**Background**
Radio sites and boats bring antenna cable in from masts that lightning strikes or charges. Installers need a coaxial lightning arrester that screws into the antenna lead, N plug on one end and N bulkhead jack on the other, and sends the surge to an earth wire. Many of the radios also feed DC up the cable to a mast amplifier.

**Goals**
- 50 ohm line from DC to 6 GHz, VSWR 1.3 or better.
- Carry 50 W at 30 MHz, falling to 5 W at 6 GHz, plus a 12 V, 1.5 A feed. It must not fire if the antenna comes off.
- Survive an 8 kA, 8/20 microsecond surge and let through no more than 1,000 V on a fast front.
- Whatever wears out with strikes can be changed with ordinary hand tools, leaving both cable connections made.

**Constraints**
- Mates with standard N connectors, 5/8-24 UNEF. The coupling bears the standard's 445 N pull.
- Mounts in a double-D hole, 16.1 mm with flats 13.3 mm apart, in panels up to 6 mm thick.
- Earth wire of 1.5 to 2.5 mm² on an M4 ring terminal.
- At most 80 mm long and 150 g, since it may hang on a radio's socket. Apart from the earth wire it stays inside a 35 mm circle about the line, to clear neighbouring ports.
- -40 to 85 °C outdoors; IP67 when mated.
- 50,000 a year, at a factory cost of no more than 8 euros.

We are a connector maker with presses, moulding machines, automatic lathes, machining centres, soldering and an RF test bench. Platers, die casters, spring winders, rubber moulders and component distributors supply the rest.

---

**What may cross the line, and what may not**

Fifty watts in 50 ohms is 50 V rms, or 71 V peak. If the antenna comes off, the reflected wave doubles that to 141 V, and the DC feed adds 12 V: 153 V that must not fire anything. A surge must be caught below 1,000 V.

A quarter-wave shorted stub needs no wearing part, but it shorts the DC feed, and at 30 MHz it is 2.5 m long. A gas discharge tube from centre conductor to body passes DC. A 90 V tube at 20% tolerance may fire at 72 V, so it is out. A 230 V tube fires no lower than 184 V, and I expect about 700 V on a fast front. I take a two-electrode tube rated 10 kA, 5 mm across and 5 mm long.

The tube stands across the line in a screw cap under the barrel, so it comes out with both cables connected. Its length matters: the cap's outer edge lies 15.3 mm from the line's axis. An 8 mm tube would push that to 18.2 mm, outside the 35 mm circle.

**Hiding the tube from 6 GHz**

The idle tube is a capacitor. I specify 0.4 pF, which is 66 ohms at 6 GHz. Hung on a plain 50 ohm line, that alone gives a VSWR of about 2.1, so the line has to absorb it.

I thin the centre rod where the tube touches: a waist 2.4 mm across and 9 mm long in a bore of 8.2 mm. Its inductance is 0.2 × ln(8.2/2.4) × 9 = 2.2 nH. Its own capacitance is 0.41 pF; the tube and about 0.1 pF of stray bring that to 0.91 pF. The square root of 2.2 nH over 0.91 pF is 49 ohms. On each side the rod is 3.8 mm across, about 42 ohms in a 7.6 mm bore, and the three lengths form a low-pass filter. A milled flat would also seat the tube, but then the rod would need a set angle. A round waist works at any angle.

At both ends the conductor is 3.08 mm in a 7.0 mm bore: 60 × ln(7/3.08) = 49 ohms. Two PTFE insulators carry the rod. Their 7.6 mm bore over a 2.22 mm seat gives 51 ohms. PTFE also stands the heat of soldering the contacts beside it.

The pin is brass, as it only has to be stiff. The socket is phosphor bronze, as its four fingers must spring back. Gold goes on these two and the rod, and nowhere else, for cost.

**Getting 8 kA out through a removable cap**

The tube must press on the rod whatever the tolerances, so a spring stands behind it. The spring's rate is 9.6 N/mm, and it is compressed 1 mm when the cap seats. With the rod held at mid-insulator, 32 mm apart, the waist sees 9.6 × 32/4 = 77 N·mm, or 57 MPa. That is easy for brass.

The spring can't carry the surge. An 8 kA pulse has about 900 A²s in it. In 0.7 mm stainless wire, 0.38 mm² in section, that means a rise of about 1,100 K. So a silver-plated phosphor bronze clip grips the tube's earth electrode with four fingers, 2.4 mm² together, which warm by less than 10 K. The clip is pressed into the cap and keeps hold of the tube when the cap is taken out.

From the cap the current enters the barrel and leaves by a ring lug on a milled flat opposite. The M4 screw goes into a blind hole, so no water follows it. It enters 2.7 mm; without its washers it would still stop short of the floor, which is 5.5 mm down.

**Two bodies, one line**

The insulators sit in 7.6 mm bores that step down to 7.0 mm at both ends. They can't enter a one-piece body, so it is split: a plug body screws into the barrel by M14 × 0.75 and traps the line. Making the plug a separate adaptor on a body with two jacks would add a second coupling nut and another pair of contacts, which works against 8 euros.

At 8 N·m the thread clamps with 8/(0.2 × 0.014) = 2.9 kN, well over the 445 N pull. The 10.5 mm spigot bears at about 90 MPa on the barrel's step, with an O-ring round it. The barrel's bore opens to 8.2 mm under the port, so that the rear insulator slides past the port's edges.

The coupling nut turns on an open phosphor bronze ring that sits half in the nut's groove and half in the plug body's. The ring closes into the deeper plug groove while the nut is pushed on, then springs out. Under 445 N it bears on the plug body at about 29 MPa.

At the panel, a 1.2 mm land stops the barrel and squeezes a 1.5 mm O-ring by a fifth. With a 6 mm panel, the toothed washer and nut end about 2 mm short of a mating plug's coupling nut.

**Bar, not castings**

Barrel, plug body, nut and cap are turned from free-cutting brass and nickel plated. Zinc castings would still need every thread, seat and bore cut, and stainless cuts slowly and conducts poorly. Both work against 8 euros. Turning lets thread, seat and bore be cut in one chucking, and asks for reliefs behind the threads.

The barrel stays at 22 mm and lets the cap stand 3.5 mm proud. Hiding the cap would take a 29 mm barrel and add about 40 g, which breaks the mass limit. Rod, pin, socket, clip and insulators are turned too, from small bar. The retaining ring is coiled from flat wire, the contact spring from round, and the plug gasket is cut from silicone sheet. Gas tube, O-rings, toothed washer, panel nut, lug, screw and its washers are bought.

**Order of assembly**

Press the insulators on the rod, then solder on pin and socket through their cross holes, with the joint surfaces tinned and wicked first to take off the gold. Slide the set into the barrel and screw on the plug body with its O-ring. Fit gasket and ring, then push on the nut. Load the cap with O-ring, clip, spring and tube and screw it in. Add the earth fittings, then the panel O-ring, washer and nut.

**Check against the brief**

- VSWR 1.3 to 6 GHz: to be tested. I estimate under 1.3 with tubes near 0.4 pF, but slightly over 1.3 at the low end of the 0.35 to 0.45 pF band, which would miss. The cure is a narrower, dearer band.
- Power and feed: no firing at 153 V, met by the tube's 184 V minimum. The pin, the thinnest conductor in the feed's path at 2.1 mm², carries the 1.5 A feed at 0.7 A/mm². Heating at full radio power is to be tested.
- 8 kA and 1,000 V: to be tested. That so small a tube combines 10 kA with 0.4 pF must be confirmed with its supplier.
- Tube change: met, with a screwdriver in the cap's slot and the feed off.
- N interfaces: met by the sizes; a 7.97 mm sleeve enters an 8.1 mm seat, and socket and pin shoulder stay 0.7 mm apart. 445 N pull: met by calculation, with 29 MPa at the ring where brass yields above 120 MPa.
- Double-D hole and 6 mm panel: met; the jack's flats are 13.0 mm apart.
- Earth wire: met by a standard M4 lug.
- Length: met, 71 mm of 80 mm. Circle: met, about 31 mm of 35 mm. Mass: met, about 130 g by estimate, of 150 g.
- -40 to 85 °C and IP67: to be tested.
- 50,000 a year: the processes suit it, but capacity isn't shown; cycle times have to be summed against free machine hours.
- 8 euros: not costed. Bar, machine time, plating and bought parts must be priced before release. Brass bar, bought fittings and gold on only three pieces serve it.

Some weak spots stay open. The housing joint begins to lift at about 6 N·m of bending, so a heavy cable needs support. The port's thread passes only 1.0 mm behind the joint's seat. The earth hole's floor is 0.6 mm thick. The panel O-ring has no outer groove and lies close to the edge of the earth flat. The IP67 test must cover these last two. A tube's arc burns at some 10 to 20 V, so it is to be tested that it goes out with the 12 V feed on; if it stays lit, the feed needs a cut-out that breaks it after a strike. A higher feed must be current-limited.

design.py (build123d, millimetres) builds the pieces and their assembly, and ends with product, the parts list, where each made piece names the folder of its shop programs. Its other words: bodies: what moves as one, the first standing still; joins: how the copies of a body hold; joints: a tree, each at 0 in the pose drawn; stops: copies that meet at the end of a range; order: each copy with the way it comes from, and how far; show: about six seconds of the product at work; comes_out: pulls right out; in_place: wound, tied or threaded where it sits; yearly: how many are made in a year; spec: the ratings, loads, sizes and flows of such a product; tools: tool points with their payload.

FILE: design.py
"""N-type coaxial lightning arrester, plug to bulkhead jack: 50 ohms, gas tube 230 V, 10 kA."""
from math import cos, radians, sin, tan

from build123d import *


EDGE, SMALL_EDGE = 0.3, 0.15  # chamfers

# N plug and jack (MIL-STD-348, IEC 61169-16); the reference plane lies where a sleeve meets a jack's seat
N_THREAD, N_PITCH, N_MINOR, N_ROOT = 15.875, 25.4 / 24, 14.8, 14.5  # 5/8-24 UNEF
LINE_D, CONTACT_D = 7, 3.08  # 50 ohms in air
SLEEVE_D, SLEEVE_L, SLEEVE_BACK = 7.97, 10.3, 1.1
ENTRY_D, ENTRY_L, THREAD_FROM = 16.25, 2.8, 4.1
PIN_D, PIN_TIP_D, PIN_TAPER = 1.65, 0.5, 1.8
PIN_BACK, PIN_SHOULDER = 0.4, 5.78  # behind the reference plane
MOUTH_D, SEAT_D, SEAT_DEPTH, SEAT_L, SOCKET_AHEAD = 8.6, 8.1, 9.1, 3, 5.1  # inside of the jack

# Coupling nut
NUT_L, NUT_FRONT_D, NUT_REAR_D = 16, 18.6, 19
KNURL_D, KNURL_DEPTH, KNURL_FROM, KNURL_TO = 20, 0.4, 3.8, 12.8
KNURL_TEETH, KNURL_ROWS, KNURL_FILL = 56, 10, 0.95
NUT_BORE, NUT_LEAD_D, NUT_LEAD, NUT_THREAD_TO, NUT_RELIEF = 15.7, 18.3, 1.8, 9.6, 1.6  # the lead-in catches the free ring wherever it hangs
RING_D, RING_W, RING_T = 16.6, 0.9, 0.8  # open ring that holds the nut, sprung out into the nut's groove
RING_GAP, RING_OPENS = 30, 3  # degrees: its gap as fitted, and how much wider when free
GROOVE_AT, GROOVE_W, GROOVE_D = 12.8, 0.9, 13.6  # it closes into the plug body's groove while the nut goes on
GASKET_D, GASKET_BORE, GASKET_T = 14, 7.7, 1.5  # the mating jack's rim squeezes it by a fifth

# Barrel with its bulkhead jack, and the plug body's neck
BARREL_AT, BARREL_D, BARREL_L, BARREL_FLAT = 24, 22, 23.5, 9.9
JACK_L, JACK_AF, NOSE_D, NOSE_L = 23.5, 13, 13.5, 1.5
LAND_D, LAND_L, JACK_RELIEF = 16.7, 1.2, 1  # the land stops the panel, backs the O-ring and sets its squeeze
NECK_D, NECK_AF, NECK_FLAT_L = 15.5, 13, 7.5
JOINT_THREAD, JOINT_PITCH, JOINT_L = 14, 0.75, 6  # the plug body is screwed home with 8 N m
JOINT_ROOT, JOINT_RELIEF_D, JOINT_RELIEF = 13, 14.2, 1.1  # thread reliefs
COLLAR_L, COLLAR_DEPTH, COLLAR_BORE = 0.6, 1, 16  # the neck's end lies clear in its recess, so that the spigot seats
JOINT_SEAL_D = 10.5  # spigot that bears on the barrel, with an O-ring round it
SEAL_CORD, SEAL_DEPTH = 1, 0.8  # for the cap's O-ring too

# Line inside: 50 ohms in the PTFE beads; rod (42 ohms), waist (74 ohms) and idle tube make a low-pass filter
BORE_D, ROD_D, ROD_L, WAIST_D, WAIST_L = 7.6, 3.8, 28, 2.4, 9
CAVITY_D, CAVITY_TO, CAVITY_LEAD = 8.2, 16, 0.8  # the rear bead passes the port's edges clear
BEAD_BORE, BEAD_L, BEAD_TIGHT, BEAD_GRIP = 2.2, 4, 0.08, 0.02  # tight in the bore, and on the rod's knurled seats
SOLDER_D, SOLDER_PLAY, SPIGOT_L, PIN_CUP = 2, 0.05, 2.5, 3
FEED_D, FEED_AT = 0.8, 2  # cross hole that feeds and vents a solder cup
LIP_D, LIP_L, LEAD_D, SLIT_W, SLIT_L = 1.45, 1, 2.1, 0.4, 8.5

# Gas tube, and the cap under the barrel that carries it
PORT_AT, PORT_THREAD, PORT_PITCH, PORT_SEAT, SPOT_D = 11, 8, 0.75, 9, 11
RECESS_L, RECESS_LEAD = 1.5, 0.2  # bore in which the cap's O-ring seals
TUBE_D, TUBE_L, CERAMIC_D, ELECTRODE_L = 5, 5, 4.8, 0.6
CAP_D, CAP_H, STEM_L, CAP_RELIEF_D, CAP_RELIEF_L = 10.5, 5.5, 4.5, 7, 1.4
POCKET_D, POCKET_L, SLOT_W, SLOT_DEPTH = 5.9, 8.2, 1.5, 1
# The clip's four fingers grip the tube's earth electrode, and take surge and signal past the spring
CLIP_L, CLIP_BORE, CLIP_WALL, CLIP_SLOT = 8.5, 4.85, 0.3, 2
FOOT_D, FOOT_L, FOOT_TIGHT = 5.7, 2, 0.03  # pressed into the cap
SPRING_D, SPRING_WIRE, SPRING_COILS, SPRING_FREE = 4.5, 0.7, 4, 7.5
SPRING_SEAT_D, SPRING_SEAT_L = 4.4, 1  # grips the spring's end coil

# Panel fittings
PANEL_MAX, PANEL_SEAL_D, PANEL_CORD, WASHER_D, WASHER_T = 6, 16.5, 1.5, 21, 0.5
TEETH, TOOTH_ROOT_D, TOOTH_TIP_D, TOOTH_W, TOOTH_TWIST = 12, 18.6, 16.2, 2.4, 15
HEX_AF, HEX_T, HEX_CHAMFER, HEX_TURN = 19, 2.6, 30, 8

# Earth terminal, M4
EARTH_AT, EARTH_THREAD, EARTH_PITCH = 19, 4, 0.7
EARTH_DRILL, EARTH_DEPTH, EARTH_TAPPED, SCREW_L = 3.3, 5.5, 4.4, 5  # blind, to keep water out, and deeper than the screw is long
HEAD_D, HEAD_H, HEAD_DOME, HEAD_R = 6.8, 2.6, 7, 0.9
CROSS_L, CROSS_W, CROSS_DEPTH, CROSS_TAPER, CROSS_TURN = 5, 1.1, 2.2, 15, -10
FLAT_WASHER_D, FLAT_WASHER_T, CLEAR_D = 9, 0.8, 4.3
LOCK_D, LOCK_BORE, LOCK_T, LOCK_GAP = 6.9, 4.1, 1, 0.4
LUG_D, LUG_T, LUG_TAPER, LUG_NECK_W, LUG_NECK_AT = 8, 0.5, 20, 2.4, 6.8
LUG_BARREL_AT, LUG_BARREL_D, LUG_BARREL_L, LUG_SEAM = 8.5, 3.3, 4.8, 0.1

# Sizes that follow; y runs from the coupling nut's face, and the product stands on its cap
BODY_L = BARREL_L + JACK_L
NECK_TO = BARREL_AT - SLEEVE_BACK
PLUG_L = NECK_TO + JOINT_L
PORT_Y = BARREL_AT + PORT_AT
FRONT_STEP_Y, REAR_STEP_Y = PORT_Y - ROD_L / 2 - BEAD_L, PORT_Y + ROD_L / 2 + BEAD_L
PIN_L = FRONT_STEP_Y - SLEEVE_BACK - PIN_BACK
SOCKET_L = BARREL_AT + BODY_L - SEAT_DEPTH + SOCKET_AHEAD - REAR_STEP_Y
CAP_L = CAP_H + STEM_L
RECESS_D = CAP_RELIEF_D + 2 * SEAL_DEPTH
TUBE_DEPTH, FLOOR_DEPTH = WAIST_D / 2 + TUBE_L, PORT_SEAT - STEM_L + POCKET_L  # below the axis
SPRING_L = FLOOR_DEPTH - TUBE_DEPTH
KNURL_ROW = (KNURL_TO - KNURL_FROM) / KNURL_ROWS
LEAD_SLOPE = (THREAD_FROM - ENTRY_L) / (ENTRY_D - N_MINOR)
WASHER_H = TOOTH_W * sin(radians(TOOTH_TWIST)) + WASHER_T * cos(radians(TOOTH_TWIST))
LAND_Y = BARREL_AT + BARREL_L + LAND_L
HEX_Y = LAND_Y + WASHER_H
HEX_CORNERS = HEX_AF / cos(radians(30))
HEX_BEVEL = (HEX_CORNERS - HEX_AF) / 2 * tan(radians(HEX_CHAMFER))
AXIS_Z = PORT_SEAT + CAP_H
UP = (Align.CENTER, Align.CENTER, Align.MIN)


def cone(d, angle=118):
    """Length of a drill's point."""
    return d / 2 / tan(radians(angle / 2))


# Turned outlines as (diameter, z), each from the piece's front face at z = 0
BARREL_OUTSIDE = [(BARREL_D - 2 * EDGE, 0), (BARREL_D, EDGE), (BARREL_D, BARREL_L - EDGE)]
JACK_OUTSIDE = [
    (BARREL_D - 2 * EDGE, BARREL_L), (LAND_D, BARREL_L), (LAND_D, BARREL_L + LAND_L), (N_THREAD, BARREL_L + LAND_L),
    (N_THREAD, BODY_L - NOSE_L - (N_THREAD - NOSE_D) / 2), (NOSE_D, BODY_L - NOSE_L),
    (NOSE_D, BODY_L - SMALL_EDGE), (NOSE_D - 2 * SMALL_EDGE, BODY_L)]
BARREL_MOUTH = [(COLLAR_BORE + 2 * EDGE, 0), (COLLAR_BORE, EDGE), (COLLAR_BORE, COLLAR_DEPTH), (JOINT_THREAD, COLLAR_DEPTH)]
BARREL_INSIDE = [
    (JOINT_THREAD, JOINT_L), (CAVITY_D + SMALL_EDGE, JOINT_L), (CAVITY_D, JOINT_L + SMALL_EDGE), (CAVITY_D, CAVITY_TO),
    (BORE_D, CAVITY_TO + CAVITY_LEAD), (BORE_D, REAR_STEP_Y - BARREL_AT), (LINE_D, REAR_STEP_Y - BARREL_AT)]
JACK_INSIDE = [
    (LINE_D, BODY_L - SEAT_DEPTH), (SEAT_D, BODY_L - SEAT_DEPTH), (SEAT_D, BODY_L - SEAT_DEPTH + SEAT_L),
    (MOUTH_D, BODY_L - SMALL_EDGE), (MOUTH_D + 2 * SMALL_EDGE, BODY_L)]
PLUG_OUTSIDE = [
    (SLEEVE_D - 2 * SMALL_EDGE, 0), (SLEEVE_D, SMALL_EDGE), (SLEEVE_D, SLEEVE_L), (NECK_D - 4 * EDGE, SLEEVE_L),
    (NECK_D, SLEEVE_L + 2 * EDGE), (NECK_D, NECK_TO + COLLAR_L), (JOINT_THREAD, NECK_TO + COLLAR_L),
    (JOINT_THREAD, PLUG_L - SEAL_DEPTH - (JOINT_THREAD - JOINT_ROOT) / 2), (JOINT_ROOT, PLUG_L - SEAL_DEPTH),
    (JOINT_SEAL_D, PLUG_L - SEAL_DEPTH), (JOINT_SEAL_D, PLUG_L)]
PLUG_INSIDE = [
    (LINE_D, 0), (LINE_D, FRONT_STEP_Y - SLEEVE_BACK), (BORE_D, FRONT_STEP_Y - SLEEVE_BACK),
    (BORE_D, PLUG_L - EDGE), (BORE_D + EDGE, PLUG_L)]
NUT_INSIDE = [
    (ENTRY_D + 2 * SMALL_EDGE, 0), (ENTRY_D, SMALL_EDGE), (ENTRY_D, ENTRY_L), (N_THREAD, ENTRY_L + LEAD_SLOPE * (ENTRY_D - N_THREAD)),
    (N_THREAD, NUT_THREAD_TO), (ENTRY_D, NUT_THREAD_TO), (ENTRY_D, NUT_THREAD_TO + NUT_RELIEF),
    (NUT_BORE, NUT_THREAD_TO + NUT_RELIEF), (NUT_BORE, NUT_L - NUT_LEAD), (NUT_LEAD_D, NUT_L)]
CAP_OUTSIDE = [
    (CAP_D - 2 * EDGE, 0), (CAP_D, EDGE), (CAP_D, CAP_H), (PORT_THREAD, CAP_H),
    (PORT_THREAD, CAP_L - (PORT_THREAD - CAP_RELIEF_D) / 2), (CAP_RELIEF_D, CAP_L)]
CAP_INSIDE = [
    (FOOT_D, CAP_L - POCKET_L), (FOOT_D, CAP_L - POCKET_L + FOOT_L), (POCKET_D, CAP_L - POCKET_L + FOOT_L + EDGE), (POCKET_D, CAP_L)]
CLIP_OUTSIDE = [
    (FOOT_D + FOOT_TIGHT, 0), (FOOT_D + FOOT_TIGHT, FOOT_L), (CLIP_BORE + 2 * CLIP_WALL, FOOT_L + EDGE), (CLIP_BORE + 2 * CLIP_WALL, CLIP_L)]
CLIP_INSIDE = [
    (SPRING_SEAT_D, 0), (SPRING_SEAT_D, SPRING_SEAT_L), (CLIP_BORE, SPRING_SEAT_L + EDGE), (CLIP_BORE, CLIP_L - EDGE), (CLIP_BORE + EDGE, CLIP_L)]
PIN_OUTSIDE = [
    (PIN_TIP_D, 0), (PIN_D, PIN_TAPER), (PIN_D, PIN_SHOULDER - PIN_BACK), (CONTACT_D, PIN_SHOULDER - PIN_BACK),
    (CONTACT_D, PIN_L)]
ROD_END = [  # from the rod's middle
    (ROD_D, ROD_L / 2), (BEAD_BORE + BEAD_GRIP, ROD_L / 2), (BEAD_BORE + BEAD_GRIP, ROD_L / 2 + BEAD_L - EDGE),
    (SOLDER_D - SOLDER_PLAY, ROD_L / 2 + BEAD_L), (SOLDER_D - SOLDER_PLAY, ROD_L / 2 + BEAD_L + SPIGOT_L - SMALL_EDGE),
    (SOLDER_D - SOLDER_PLAY - 2 * SMALL_EDGE, ROD_L / 2 + BEAD_L + SPIGOT_L)]
BEAD_OUTSIDE = [
    (BORE_D - SMALL_EDGE, 0), (BORE_D + BEAD_TIGHT, EDGE), (BORE_D + BEAD_TIGHT, BEAD_L - EDGE), (BORE_D - SMALL_EDGE, BEAD_L)]


def turned(outside, inside=()):
    """An outline revolved about z; solid if it has no inside."""
    inside = list(inside) or [(0, outside[0][1]), (0, outside[-1][1])]
    with BuildPart() as piece:
        with BuildSketch(Plane.XZ):
            Polygon(*[(d / 2, z) for d, z in outside + inside[::-1]], align=None)
        revolve(axis=Axis.Z)
    return piece.part


def band(d1, d2, z, width):
    """The ring that a grooving tool takes out."""
    return turned([(d2, z), (d2, z + width)], [(d1, z), (d1, z + width)])


def make_barrel():
    with BuildPart() as barrel:
        add(turned(BARREL_OUTSIDE + JACK_OUTSIDE, BARREL_MOUTH + BARREL_INSIDE + JACK_INSIDE))
        add(band(JOINT_ROOT, JOINT_RELIEF_D, JOINT_L - JOINT_RELIEF, JOINT_RELIEF), mode=Mode.SUBTRACT)
        add(band(N_ROOT, LAND_D, BARREL_L + LAND_L, JACK_RELIEF), mode=Mode.SUBTRACT)
        # flat for the earth lug
        with Locations((0, BARREL_FLAT + BARREL_D / 2, 0)):
            Box(BARREL_D, BARREL_D, BARREL_L, align=UP, mode=Mode.SUBTRACT)
        # flats that key the jack in a double-D panel hole
        with Locations((0, 0, BARREL_L + LAND_L)), GridLocations(0, JACK_AF + N_THREAD, 1, 2):
            Box(N_THREAD, N_THREAD, JACK_L, align=UP, mode=Mode.SUBTRACT)
        with Locations(Plane((0, BARREL_FLAT, EARTH_AT), z_dir=(0, 1, 0))):
            Hole(EARTH_THREAD / 2, EARTH_TAPPED)
            Hole(EARTH_DRILL / 2, EARTH_DEPTH)
        # port for the gas tube, with the cap's seat and the O-ring's recess
        seat = Plane((0, -PORT_SEAT, PORT_AT), z_dir=(0, -1, 0))
        with BuildSketch(seat):
            Circle(SPOT_D / 2)
        extrude(amount=CAP_H, mode=Mode.SUBTRACT)
        with Locations(seat):
            Hole(PORT_THREAD / 2, PORT_SEAT)
            CounterSinkHole(RECESS_D / 2, RECESS_D / 2 + RECESS_LEAD, RECESS_L, 90)
    return barrel.part


def make_plug_body():
    with BuildPart() as plug:
        add(turned(PLUG_OUTSIDE, PLUG_INSIDE))
        add(band(GROOVE_D, NUT_REAR_D, GROOVE_AT - SLEEVE_BACK, GROOVE_W), mode=Mode.SUBTRACT)
        add(band(JOINT_ROOT, NECK_D, NECK_TO + COLLAR_L, JOINT_RELIEF), mode=Mode.SUBTRACT)
        # flats for a 13 mm spanner
        with Locations((0, 0, NECK_TO - NECK_FLAT_L)), GridLocations(0, NECK_AF + NECK_D, 1, 2):
            Box(NECK_D, NECK_D, NECK_FLAT_L, align=UP, mode=Mode.SUBTRACT)
    return plug.part


def nut_outside(band_d):
    return [
        (NUT_FRONT_D - 2 * EDGE, 0), (NUT_FRONT_D, EDGE), (NUT_FRONT_D, KNURL_FROM), (band_d, KNURL_FROM),
        (band_d, KNURL_TO), (NUT_REAR_D, KNURL_TO), (NUT_REAR_D, NUT_L - SMALL_EDGE), (NUT_REAR_D - 2 * SMALL_EDGE, NUT_L)]


def make_coupling_nut():
    root, step = KNURL_D / 2 - KNURL_DEPTH, 360 / KNURL_TEETH
    foot, wide, long = root - 0.03, KNURL_FILL * root * sin(radians(step / 2)), KNURL_FILL * KNURL_ROW
    with BuildPart() as blank:
        add(turned(nut_outside(BARREL_D), NUT_INSIDE))
        add(band(GROOVE_D, RING_D, GROOVE_AT, GROOVE_W), mode=Mode.SUBTRACT)
    with BuildPart() as nut:
        Cylinder(root, NUT_L, align=UP)
        # diamond knurl: rows of pyramids, each row half a tooth on
        with Locations(*[Pos(Z=KNURL_FROM + k * KNURL_ROW) * Rot(Z=(n + k / 2 + 0.25) * step) for k in range(KNURL_ROWS + 1) for n in range(KNURL_TEETH)]):
            ConvexPolyhedron([(foot, wide, 0), (foot, -wide, 0), (foot, 0, long), (foot, 0, -long), (KNURL_D / 2, 0, 0)])
        add(blank.part, mode=Mode.INTERSECT)
    return nut.part


def make_retaining_ring():
    with BuildPart() as ring:
        with BuildSketch(Plane.XZ), Locations(((RING_D - RING_W) / 2, RING_T / 2)):
            Rectangle(RING_W, RING_T)
        revolve(axis=Axis.Z, revolution_arc=360 - RING_GAP)
    return ring.part


def make_washer(d, bore, thickness):
    with BuildPart() as washer:
        Cylinder(d / 2, thickness, align=UP)
        Hole(bore / 2)
    return washer.part


def make_plug_gasket():
    return make_washer(GASKET_D, GASKET_BORE, GASKET_T)


def make_centre_rod():
    with BuildPart() as rod:
        add(turned([(d, -z) for d, z in ROD_END[::-1]] + ROD_END))
        # the gas tube bears on this waist at any angle of the rod; its inductance offsets the tube's capacitance
        add(band(WAIST_D, BORE_D, -WAIST_L / 2, WAIST_L), mode=Mode.SUBTRACT)
    return rod.part


def make_pin():
    floor = PIN_L - PIN_CUP
    with BuildPart() as pin:
        add(turned(PIN_OUTSIDE, [(0, 0), (0, floor - cone(SOLDER_D)), (SOLDER_D, floor), (SOLDER_D, PIN_L)]))
        with Locations(Plane((0, CONTACT_D / 2, PIN_L - FEED_AT), z_dir=(0, 1, 0))):
            Hole(FEED_D / 2, CONTACT_D / 2)
    return pin.part


def make_socket():
    lip = SOCKET_L - LIP_L
    with BuildPart() as socket:
        add(turned([(CONTACT_D, 0), (CONTACT_D, SOCKET_L)], [
            (SOLDER_D, 0), (SOLDER_D, lip - cone(SOLDER_D - LIP_D)), (LIP_D, lip),
            (LIP_D, SOCKET_L - cone(LEAD_D - LIP_D, 90)), (LEAD_D, SOCKET_L)]))
        with Locations(Plane((0, CONTACT_D / 2, FEED_AT), z_dir=(0, 1, 0))):
            Hole(FEED_D / 2, CONTACT_D / 2)
        # four fingers, whose lips the mating pin spreads
        with Locations((0, 0, SOCKET_L - SLIT_L)), PolarLocations(0, 2, angular_range=180):
            Box(2 * CONTACT_D, SLIT_W, SLIT_L, align=UP, mode=Mode.SUBTRACT)
    return socket.part


def make_insulator():
    return turned(BEAD_OUTSIDE, [(BEAD_BORE, 0), (BEAD_BORE, BEAD_L)])


def make_gas_tube():
    with BuildPart() as tube:
        Cylinder(CERAMIC_D / 2, TUBE_L, align=UP)
        with Locations((0, 0, 0), (0, 0, TUBE_L - ELECTRODE_L)):
            Cylinder(TUBE_D / 2, ELECTRODE_L, align=UP)
    return tube.part


def make_tube_clip():
    with BuildPart() as clip:
        add(turned(CLIP_OUTSIDE, CLIP_INSIDE))
        with Locations((0, 0, FOOT_L)), PolarLocations(0, 2, angular_range=180):
            Box(CAP_D, CLIP_SLOT, CLIP_L, align=UP, mode=Mode.SUBTRACT)
    return clip.part


def make_contact_spring():
    return make_washer(SPRING_D, SPRING_D - 2 * SPRING_WIRE, SPRING_L)


def make_cap():
    with BuildPart() as cap:
        add(turned(CAP_OUTSIDE, [(0, 0), (0, CAP_L - POCKET_L)] + CAP_INSIDE))
        add(band(CAP_RELIEF_D, CAP_D, CAP_H, CAP_RELIEF_L), mode=Mode.SUBTRACT)
        Box(2 * CAP_D, SLOT_W, SLOT_DEPTH, align=UP, mode=Mode.SUBTRACT)
    return cap.part


def make_o_ring(bore, cord):
    # drawn round, though its seat squeezes it by a fifth
    with BuildPart() as ring:
        Torus((bore + cord) / 2, cord / 2)
    return ring.part


def make_toothed_washer():
    # each tooth is twisted, so that one corner bites the panel and the other the nut
    with BuildPart() as tooth:
        for d, twist in (TOOTH_ROOT_D, 0), (TOOTH_TIP_D, TOOTH_TWIST):
            with BuildSketch(Plane.YZ.offset(d / 2)):
                Rectangle(TOOTH_W, WASHER_T, rotation=twist)
        loft()
    with BuildPart() as washer:
        with PolarLocations(0, TEETH):
            add(tooth.part)
        with BuildSketch():
            Circle(WASHER_D / 2)
            RegularPolygon(TOOTH_ROOT_D / 2, TEETH, major_radius=False, rotation=180 / TEETH, mode=Mode.SUBTRACT)
        extrude(amount=WASHER_T / 2, both=True)
    return washer.part


def make_panel_nut():
    with BuildPart() as nut:
        with BuildSketch():
            RegularPolygon(HEX_AF / 2, 6, major_radius=False)
        extrude(amount=HEX_T)
        add(turned([(HEX_AF, 0), (HEX_CORNERS, HEX_BEVEL), (HEX_CORNERS, HEX_T - HEX_BEVEL), (HEX_AF, HEX_T)]), mode=Mode.INTERSECT)
        Hole(N_THREAD / 2)
    return nut.part


def make_earth_screw():
    with BuildPart() as screw:
        Cylinder(HEAD_D / 2, HEAD_H, align=UP)
        with Locations((0, 0, HEAD_H - HEAD_DOME)):
            Sphere(HEAD_DOME, mode=Mode.INTERSECT)
        fillet(screw.edges().filter_by(Plane.XY).sort_by(SortBy.LENGTH)[-2:].sort_by(Axis.Z)[-1], HEAD_R)
        with Locations((0, 0, -SCREW_L)):
            Cylinder(EARTH_THREAD / 2, SCREW_L, align=UP)
        chamfer(screw.edges().sort_by(Axis.Z)[0], EDGE)
        # cross recess: two tapered slots and the pyramid between them
        for plane in Plane.XZ, Plane.YZ:
            with BuildSketch(plane):
                Polygon((-CROSS_W / 2, HEAD_H - CROSS_DEPTH), (CROSS_W / 2, HEAD_H - CROSS_DEPTH), (CROSS_L / 2, HEAD_H), (-CROSS_L / 2, HEAD_H), align=None)
            extrude(amount=CROSS_W / 2, both=True, mode=Mode.SUBTRACT)
        with BuildSketch(Plane.XY.offset(HEAD_H)):
            Rectangle(CROSS_L / 2, CROSS_L / 2, rotation=45)
        extrude(amount=-CROSS_DEPTH, taper=CROSS_TAPER, mode=Mode.SUBTRACT)
    return screw.part


def make_flat_washer():
    return make_washer(FLAT_WASHER_D, CLEAR_D, FLAT_WASHER_T)


def make_spring_washer():
    # as it lies when clamped flat
    with BuildPart() as washer:
        add(make_washer(LOCK_D, LOCK_BORE, LOCK_T))
        fillet(washer.edges().filter_by(GeomType.CIRCLE), EDGE)
        with Locations((0, LOCK_D / 2, 0)):
            Box(LOCK_GAP, LOCK_D, LOCK_T, align=UP, mode=Mode.SUBTRACT)
    return washer.part


def make_ring_lug():
    r = LUG_BARREL_D / 2
    with BuildPart() as lug:
        with BuildSketch(Plane.XZ.offset(LUG_NECK_AT)), Locations((0, r + LUG_SEAM)):
            Circle(r)
            Circle(r - LUG_T, mode=Mode.SUBTRACT)
            Rectangle(LUG_SEAM, r, align=(Align.CENTER, Align.MIN), mode=Mode.SUBTRACT)
        extrude(amount=LUG_BARREL_AT + LUG_BARREL_L - LUG_NECK_AT)
        # the barrel's sides sweep down into the neck
        with BuildSketch(Plane.YZ), Locations((-LUG_NECK_AT, LUG_T + LUG_BARREL_AT - LUG_NECK_AT)):
            Circle(LUG_BARREL_AT - LUG_NECK_AT)
            Rectangle(2 * (LUG_BARREL_AT - LUG_NECK_AT), LUG_BARREL_D, align=(Align.CENTER, Align.MIN))
        extrude(amount=LUG_BARREL_D, both=True, mode=Mode.SUBTRACT)
        with BuildSketch():
            Circle(LUG_D / 2)
            x, y, _ = Vector(LUG_D / 2, 0).rotate(Axis.Z, -LUG_TAPER)
            Polygon((-x, y), (-LUG_NECK_W / 2, -LUG_BARREL_AT), (LUG_NECK_W / 2, -LUG_BARREL_AT), (x, y), align=None)
            Circle(CLEAR_D / 2, mode=Mode.SUBTRACT)
        extrude(amount=LUG_T)
    return lug.part


def on_axis(y, turn=0):
    """A piece's z along the line from plug to jack, its y upward."""
    return Plane((0, y, AXIS_Z), x_dir=(-1, 0, 0), z_dir=(0, 1, 0)).location * Rot(0, 0, turn)


def in_port(depth):
    return Pos(0, PORT_Y, AXIS_Z - depth)


def on_flat(height):
    return Pos(0, BARREL_AT + EARTH_AT, AXIS_Z + BARREL_FLAT + height)


if __name__ == "__main__":
    insulator = make_insulator()
    assembly = Compound(children=[
        on_axis(BARREL_AT) * make_barrel(),  # Barrel
        on_axis(SLEEVE_BACK) * make_plug_body(),  # Plug body
        on_axis(BARREL_AT + JOINT_L - SEAL_DEPTH / 2) * make_o_ring(JOINT_SEAL_D, SEAL_CORD),  # Joint seal
        on_axis(0) * make_coupling_nut(),  # Coupling nut
        on_axis(GROOVE_AT + (GROOVE_W - RING_T) / 2) * make_retaining_ring(),  # Retaining ring
        on_axis(SLEEVE_BACK + SLEEVE_L - GASKET_T) * make_plug_gasket(),  # Plug gasket
        on_axis(PORT_Y) * make_centre_rod(),  # Centre rod
        on_axis(FRONT_STEP_Y - PIN_L) * make_pin(),  # Pin
        on_axis(REAR_STEP_Y) * make_socket(),  # Socket
        *[on_axis(y) * insulator for y in (FRONT_STEP_Y, REAR_STEP_Y - BEAD_L)],  # Insulator
        in_port(TUBE_DEPTH) * make_gas_tube(),  # Gas tube
        in_port(FLOOR_DEPTH) * make_tube_clip(),  # Tube clip
        in_port(FLOOR_DEPTH) * make_contact_spring(),  # Contact spring
        in_port(PORT_SEAT + CAP_H) * Rot(0, 0, 90) * make_cap(),  # Cap
        in_port(PORT_SEAT - CAP_RELIEF_L / 2) * make_o_ring(CAP_RELIEF_D, SEAL_CORD),  # Cap seal
        on_axis(LAND_Y - LAND_L / 2) * make_o_ring(PANEL_SEAL_D, PANEL_CORD),  # Panel seal
        on_axis(LAND_Y + WASHER_H / 2) * make_toothed_washer(),  # Toothed washer
        on_axis(HEX_Y, HEX_TURN) * make_panel_nut(),  # Panel nut
        on_flat(0) * make_ring_lug(),  # Ring lug
        on_flat(LUG_T) * make_flat_washer(),  # Flat washer
        on_flat(LUG_T + FLAT_WASHER_T) * make_spring_washer(),  # Spring washer
        on_flat(LUG_T + FLAT_WASHER_T + LOCK_T) * Rot(0, 0, CROSS_TURN) * make_earth_screw(),  # Earth screw
    ])


def made(folder, material="brass C360", finish="nickel", **more):
    return {"folder": folder, "material": material, "finish": finish, **more}


def thread(male, d, pitch, start, end):
    return {"male": male, "d": d, "pitch": pitch, "from": start, "to": end}


ALONG, ABOVE, DOWN = [0, 1, 0], [0, 0, 1], [0, 0, -1]
product = {
    "name": "N-type coaxial lightning arrester",
    "yearly": 50000,
    "pieces": {
        "Barrel": made("barrel", threads=[
            thread(True, N_THREAD, N_PITCH, [0, 0, BARREL_L + LAND_L + JACK_RELIEF], [0, 0, BODY_L - NOSE_L]),
            thread(False, JOINT_THREAD, JOINT_PITCH, [0, 0, COLLAR_DEPTH], [0, 0, JOINT_L - JOINT_RELIEF]),
            thread(False, PORT_THREAD, PORT_PITCH, [0, RECESS_L - PORT_SEAT, PORT_AT], [0, -CAVITY_D / 2, PORT_AT])]),
        "Plug body": made("plug_body", threads=[
            thread(True, JOINT_THREAD, JOINT_PITCH, [0, 0, NECK_TO + COLLAR_L + JOINT_RELIEF], [0, 0, PLUG_L - SEAL_DEPTH])]),
        "Coupling nut": made("coupling_nut", threads=[thread(False, N_THREAD, N_PITCH, [0, 0, ENTRY_L], [0, 0, NUT_THREAD_TO])]),
        "Retaining ring": made("retaining_ring", "phosphor bronze", "bronze", flexible=True),
        "Plug gasket": made("plug_gasket", "silicone", "#7a1a14 rubber"),
        "Centre rod": made("centre_rod", finish="gold"),
        "Pin": made("pin", finish="gold"),
        "Socket": made("socket", "phosphor bronze", "gold"),
        "Insulator": made("insulator", "PTFE", "white plastic"),
        "Tube clip": made("tube_clip", "phosphor bronze", "silver", flexible=True),
        "Contact spring": made("contact_spring", "stainless steel 304", "stainless steel"),
        "Cap": made("cap", threads=[thread(True, PORT_THREAD, PORT_PITCH, [0, 0, CAP_H + CAP_RELIEF_L], [0, 0, CAP_L])]),
        "Toothed washer": {"bought": "standard internal-tooth lock washer 5/8 in, thin, twisted teeth, nickel plated",
                           "material": "phosphor bronze", "finish": "nickel", "grams": 0.5},
        "Panel nut": {"bought": "standard hexagon panel nut 5/8-24 UNEF-2B, 19 across flats, 2.6 thick, nickel plated",
                      "material": "brass C360", "finish": "nickel", "grams": 2.6, "threads": [thread(False, N_THREAD, N_PITCH, [0, 0, 0], [0, 0, HEX_T])]},
        "Gas tube": {"bought": "gas discharge tube 230 V 10 kA, two electrodes, leadless, 5 x 5, radio grade of 0.4 pF",
                     "finish": "white ceramic", "material": "ceramic Al2O3", "grams": 0.5},
        "Cap seal": {"bought": "ORING 7x1", "material": "silicone", "finish": "#7a1a14 rubber"},
        "Joint seal": {"bought": "ORING 10.5x1", "material": "silicone", "finish": "#7a1a14 rubber"},
        "Panel seal": {"bought": "ORING 16.5x1.5", "material": "silicone", "finish": "#7a1a14 rubber"},
        "Ring lug": {"bought": "standard ring crimp terminal M4, 1.5 to 2.5 mm2, uninsulated", "material": "copper", "finish": "copper", "grams": 0.45},
        "Flat washer": {"bought": "ISO7089 M4", "finish": "stainless steel"},
        "Spring washer": {"bought": "split spring washer JIS B 1251 M4", "material": "stainless steel 304", "finish": "stainless steel", "grams": 0.2},
        "Earth screw": {"bought": "pan head screw JIS B 1111 M4x5, cross recess", "material": "stainless steel 304", "finish": "stainless steel", "grams": 1.1,
                        "threads": [thread(True, EARTH_THREAD, EARTH_PITCH, [0, 0, 0], [0, 0, -SCREW_L])]},
    },
    "bodies": {"frame": ["Barrel-1"], "coupling nut": ["Coupling nut-1", "Retaining ring-1"], "panel nut": ["Panel nut-1"]},
    "joins": [
        ["Retaining ring-1", "Coupling nut-1", "snap"],
        ["Plug gasket-1", "Plug body-1", "press"],  # stretched over the sleeve by hand, and squeezed only when mated
        # these two seats are knurled, and drawn plain
        ["Insulator-1", "Centre rod-1", "press"], ["Insulator-2", "Centre rod-1", "press"],
        ["Insulator-1", "Plug body-1", "press"], ["Insulator-2", "Barrel-1", "press"],
        # cups and spigots are tinned and wicked first, which takes their gold off
        ["Pin-1", "Centre rod-1", "solder"], ["Socket-1", "Centre rod-1", "solder"],
        ["Tube clip-1", "Cap-1", "press"], ["Contact spring-1", "Tube clip-1", "press"], ["Tube clip-1", "Gas tube-1", "clamp"]],
    "joints": [
        # the nut also floats 0.2 endwise on its ring, and screws onto the mating jack
        {"name": "couple", "type": "hinge", "on": "frame", "moves": "coupling nut", "at": [0, GROOVE_AT, AXIS_Z], "axis": ALONG},
        {"name": "clamp", "type": "screw", "on": "frame", "moves": "panel nut", "at": [0, HEX_Y, AXIS_Z], "axis": ALONG,
         "pitch": N_PITCH, "range": [0, 360 * (BARREL_AT + BODY_L - HEX_Y) / N_PITCH], "comes_out": True}],
    # as packed; in use a panel lies between land and toothed washer
    "stops": [{"joint": "clamp", "at": 0, "between": ["Panel nut-1", "Toothed washer-1"]}],
    "order": [
        {"put": ["Barrel-1"]},
        {"group": "centre", "steps": [
            {"put": ["Centre rod-1"]},
            {"put": ["Insulator-1"], "from": [0, -1, 0], "travel": 10},
            {"put": ["Insulator-2"], "from": ALONG, "travel": 10},
            {"put": ["Pin-1"], "from": [0, -1, 0], "travel": 10},
            {"put": ["Socket-1"], "from": ALONG, "travel": 10}]},
        {"put": ["@centre"], "from": [0, -1, 0], "travel": 50},
        {"group": "plug", "steps": [{"put": ["Plug body-1"]}, {"put": ["Joint seal-1"], "from": ALONG, "travel": 5}]},
        {"put": ["@plug"], "from": [0, -1, 0], "travel": 35},
        {"put": ["Plug gasket-1"], "from": [0, -1, 0], "travel": 15},
        {"put": ["Retaining ring-1"], "in_place": "opened"},  # spread over the collar, then closed by the nut's lead-in
        {"put": ["Coupling nut-1"], "from": [0, -1, 0], "travel": 20},
        {"group": "holder", "steps": [
            {"put": ["Cap-1"]},
            {"put": ["Cap seal-1"], "from": ABOVE, "travel": 10},
            {"put": ["Tube clip-1"], "from": ABOVE, "travel": 10},
            {"put": ["Contact spring-1"], "from": ABOVE, "travel": 10},
            {"put": ["Gas tube-1"], "from": ABOVE, "travel": 10}]},
        {"put": ["@holder"], "from": DOWN, "travel": 15},
        {"put": ["Ring lug-1"], "from": ABOVE, "travel": 10},
        {"put": ["Flat washer-1"], "from": ABOVE, "travel": 10},
        {"put": ["Spring washer-1"], "from": ABOVE, "travel": 10},
        {"put": ["Earth screw-1"], "from": ABOVE, "travel": 10},
        {"put": ["Panel seal-1"], "from": ALONG, "travel": 30},
        {"put": ["Toothed washer-1"], "from": ALONG, "travel": 30},
        {"put": ["Panel nut-1"], "from": ALONG, "travel": 30}],
    "show": [{"move": {"couple": 720}, "seconds": 2}, {"move": {"clamp": round(360 * PANEL_MAX / N_PITCH)}, "seconds": 2}, {"move": {"clamp": 0}, "seconds": 2}],
    "spec": {
        "mates": [
            ["Coupling nut-1", "N plug 5/8-24 UNEF-2B", [0, SLEEVE_BACK, AXIS_Z], [0, -1, 0]],
            ["Barrel-1", "N jack 5/8-24 UNEF-2A", [0, BARREL_AT + BODY_L - SEAT_DEPTH, AXIS_Z], ALONG],
            ["Barrel-1", "double-D bulkhead 16.1 x 13.3", [0, LAND_Y, AXIS_Z], ALONG],
            ["Ring lug-1", "lug M4"]],
        # what is changed is the gas tube, which comes out in the cap's clip
        "swap": {"pull": DOWN, "grip": "Cap-1", "release": "unscrew", "live": False, "tools": True},
        # ka is the peak of an 8/20 microsecond surge, bil_kv holds without the tube, and ip only with both ends mated
        "volts": 67, "amps": 2, "hz": 6e9, "ka": 10, "bil_kv": 2.5, "watts_lost": 2, "cooling": "AN", "ip": 67,
        "size": [BARREL_D, BARREL_AT + BODY_L, None], "grams": 130,
        "loads": [{"on": "Coupling nut-1", "newtons": 445, "way": [0, -1, 0]}]},
}
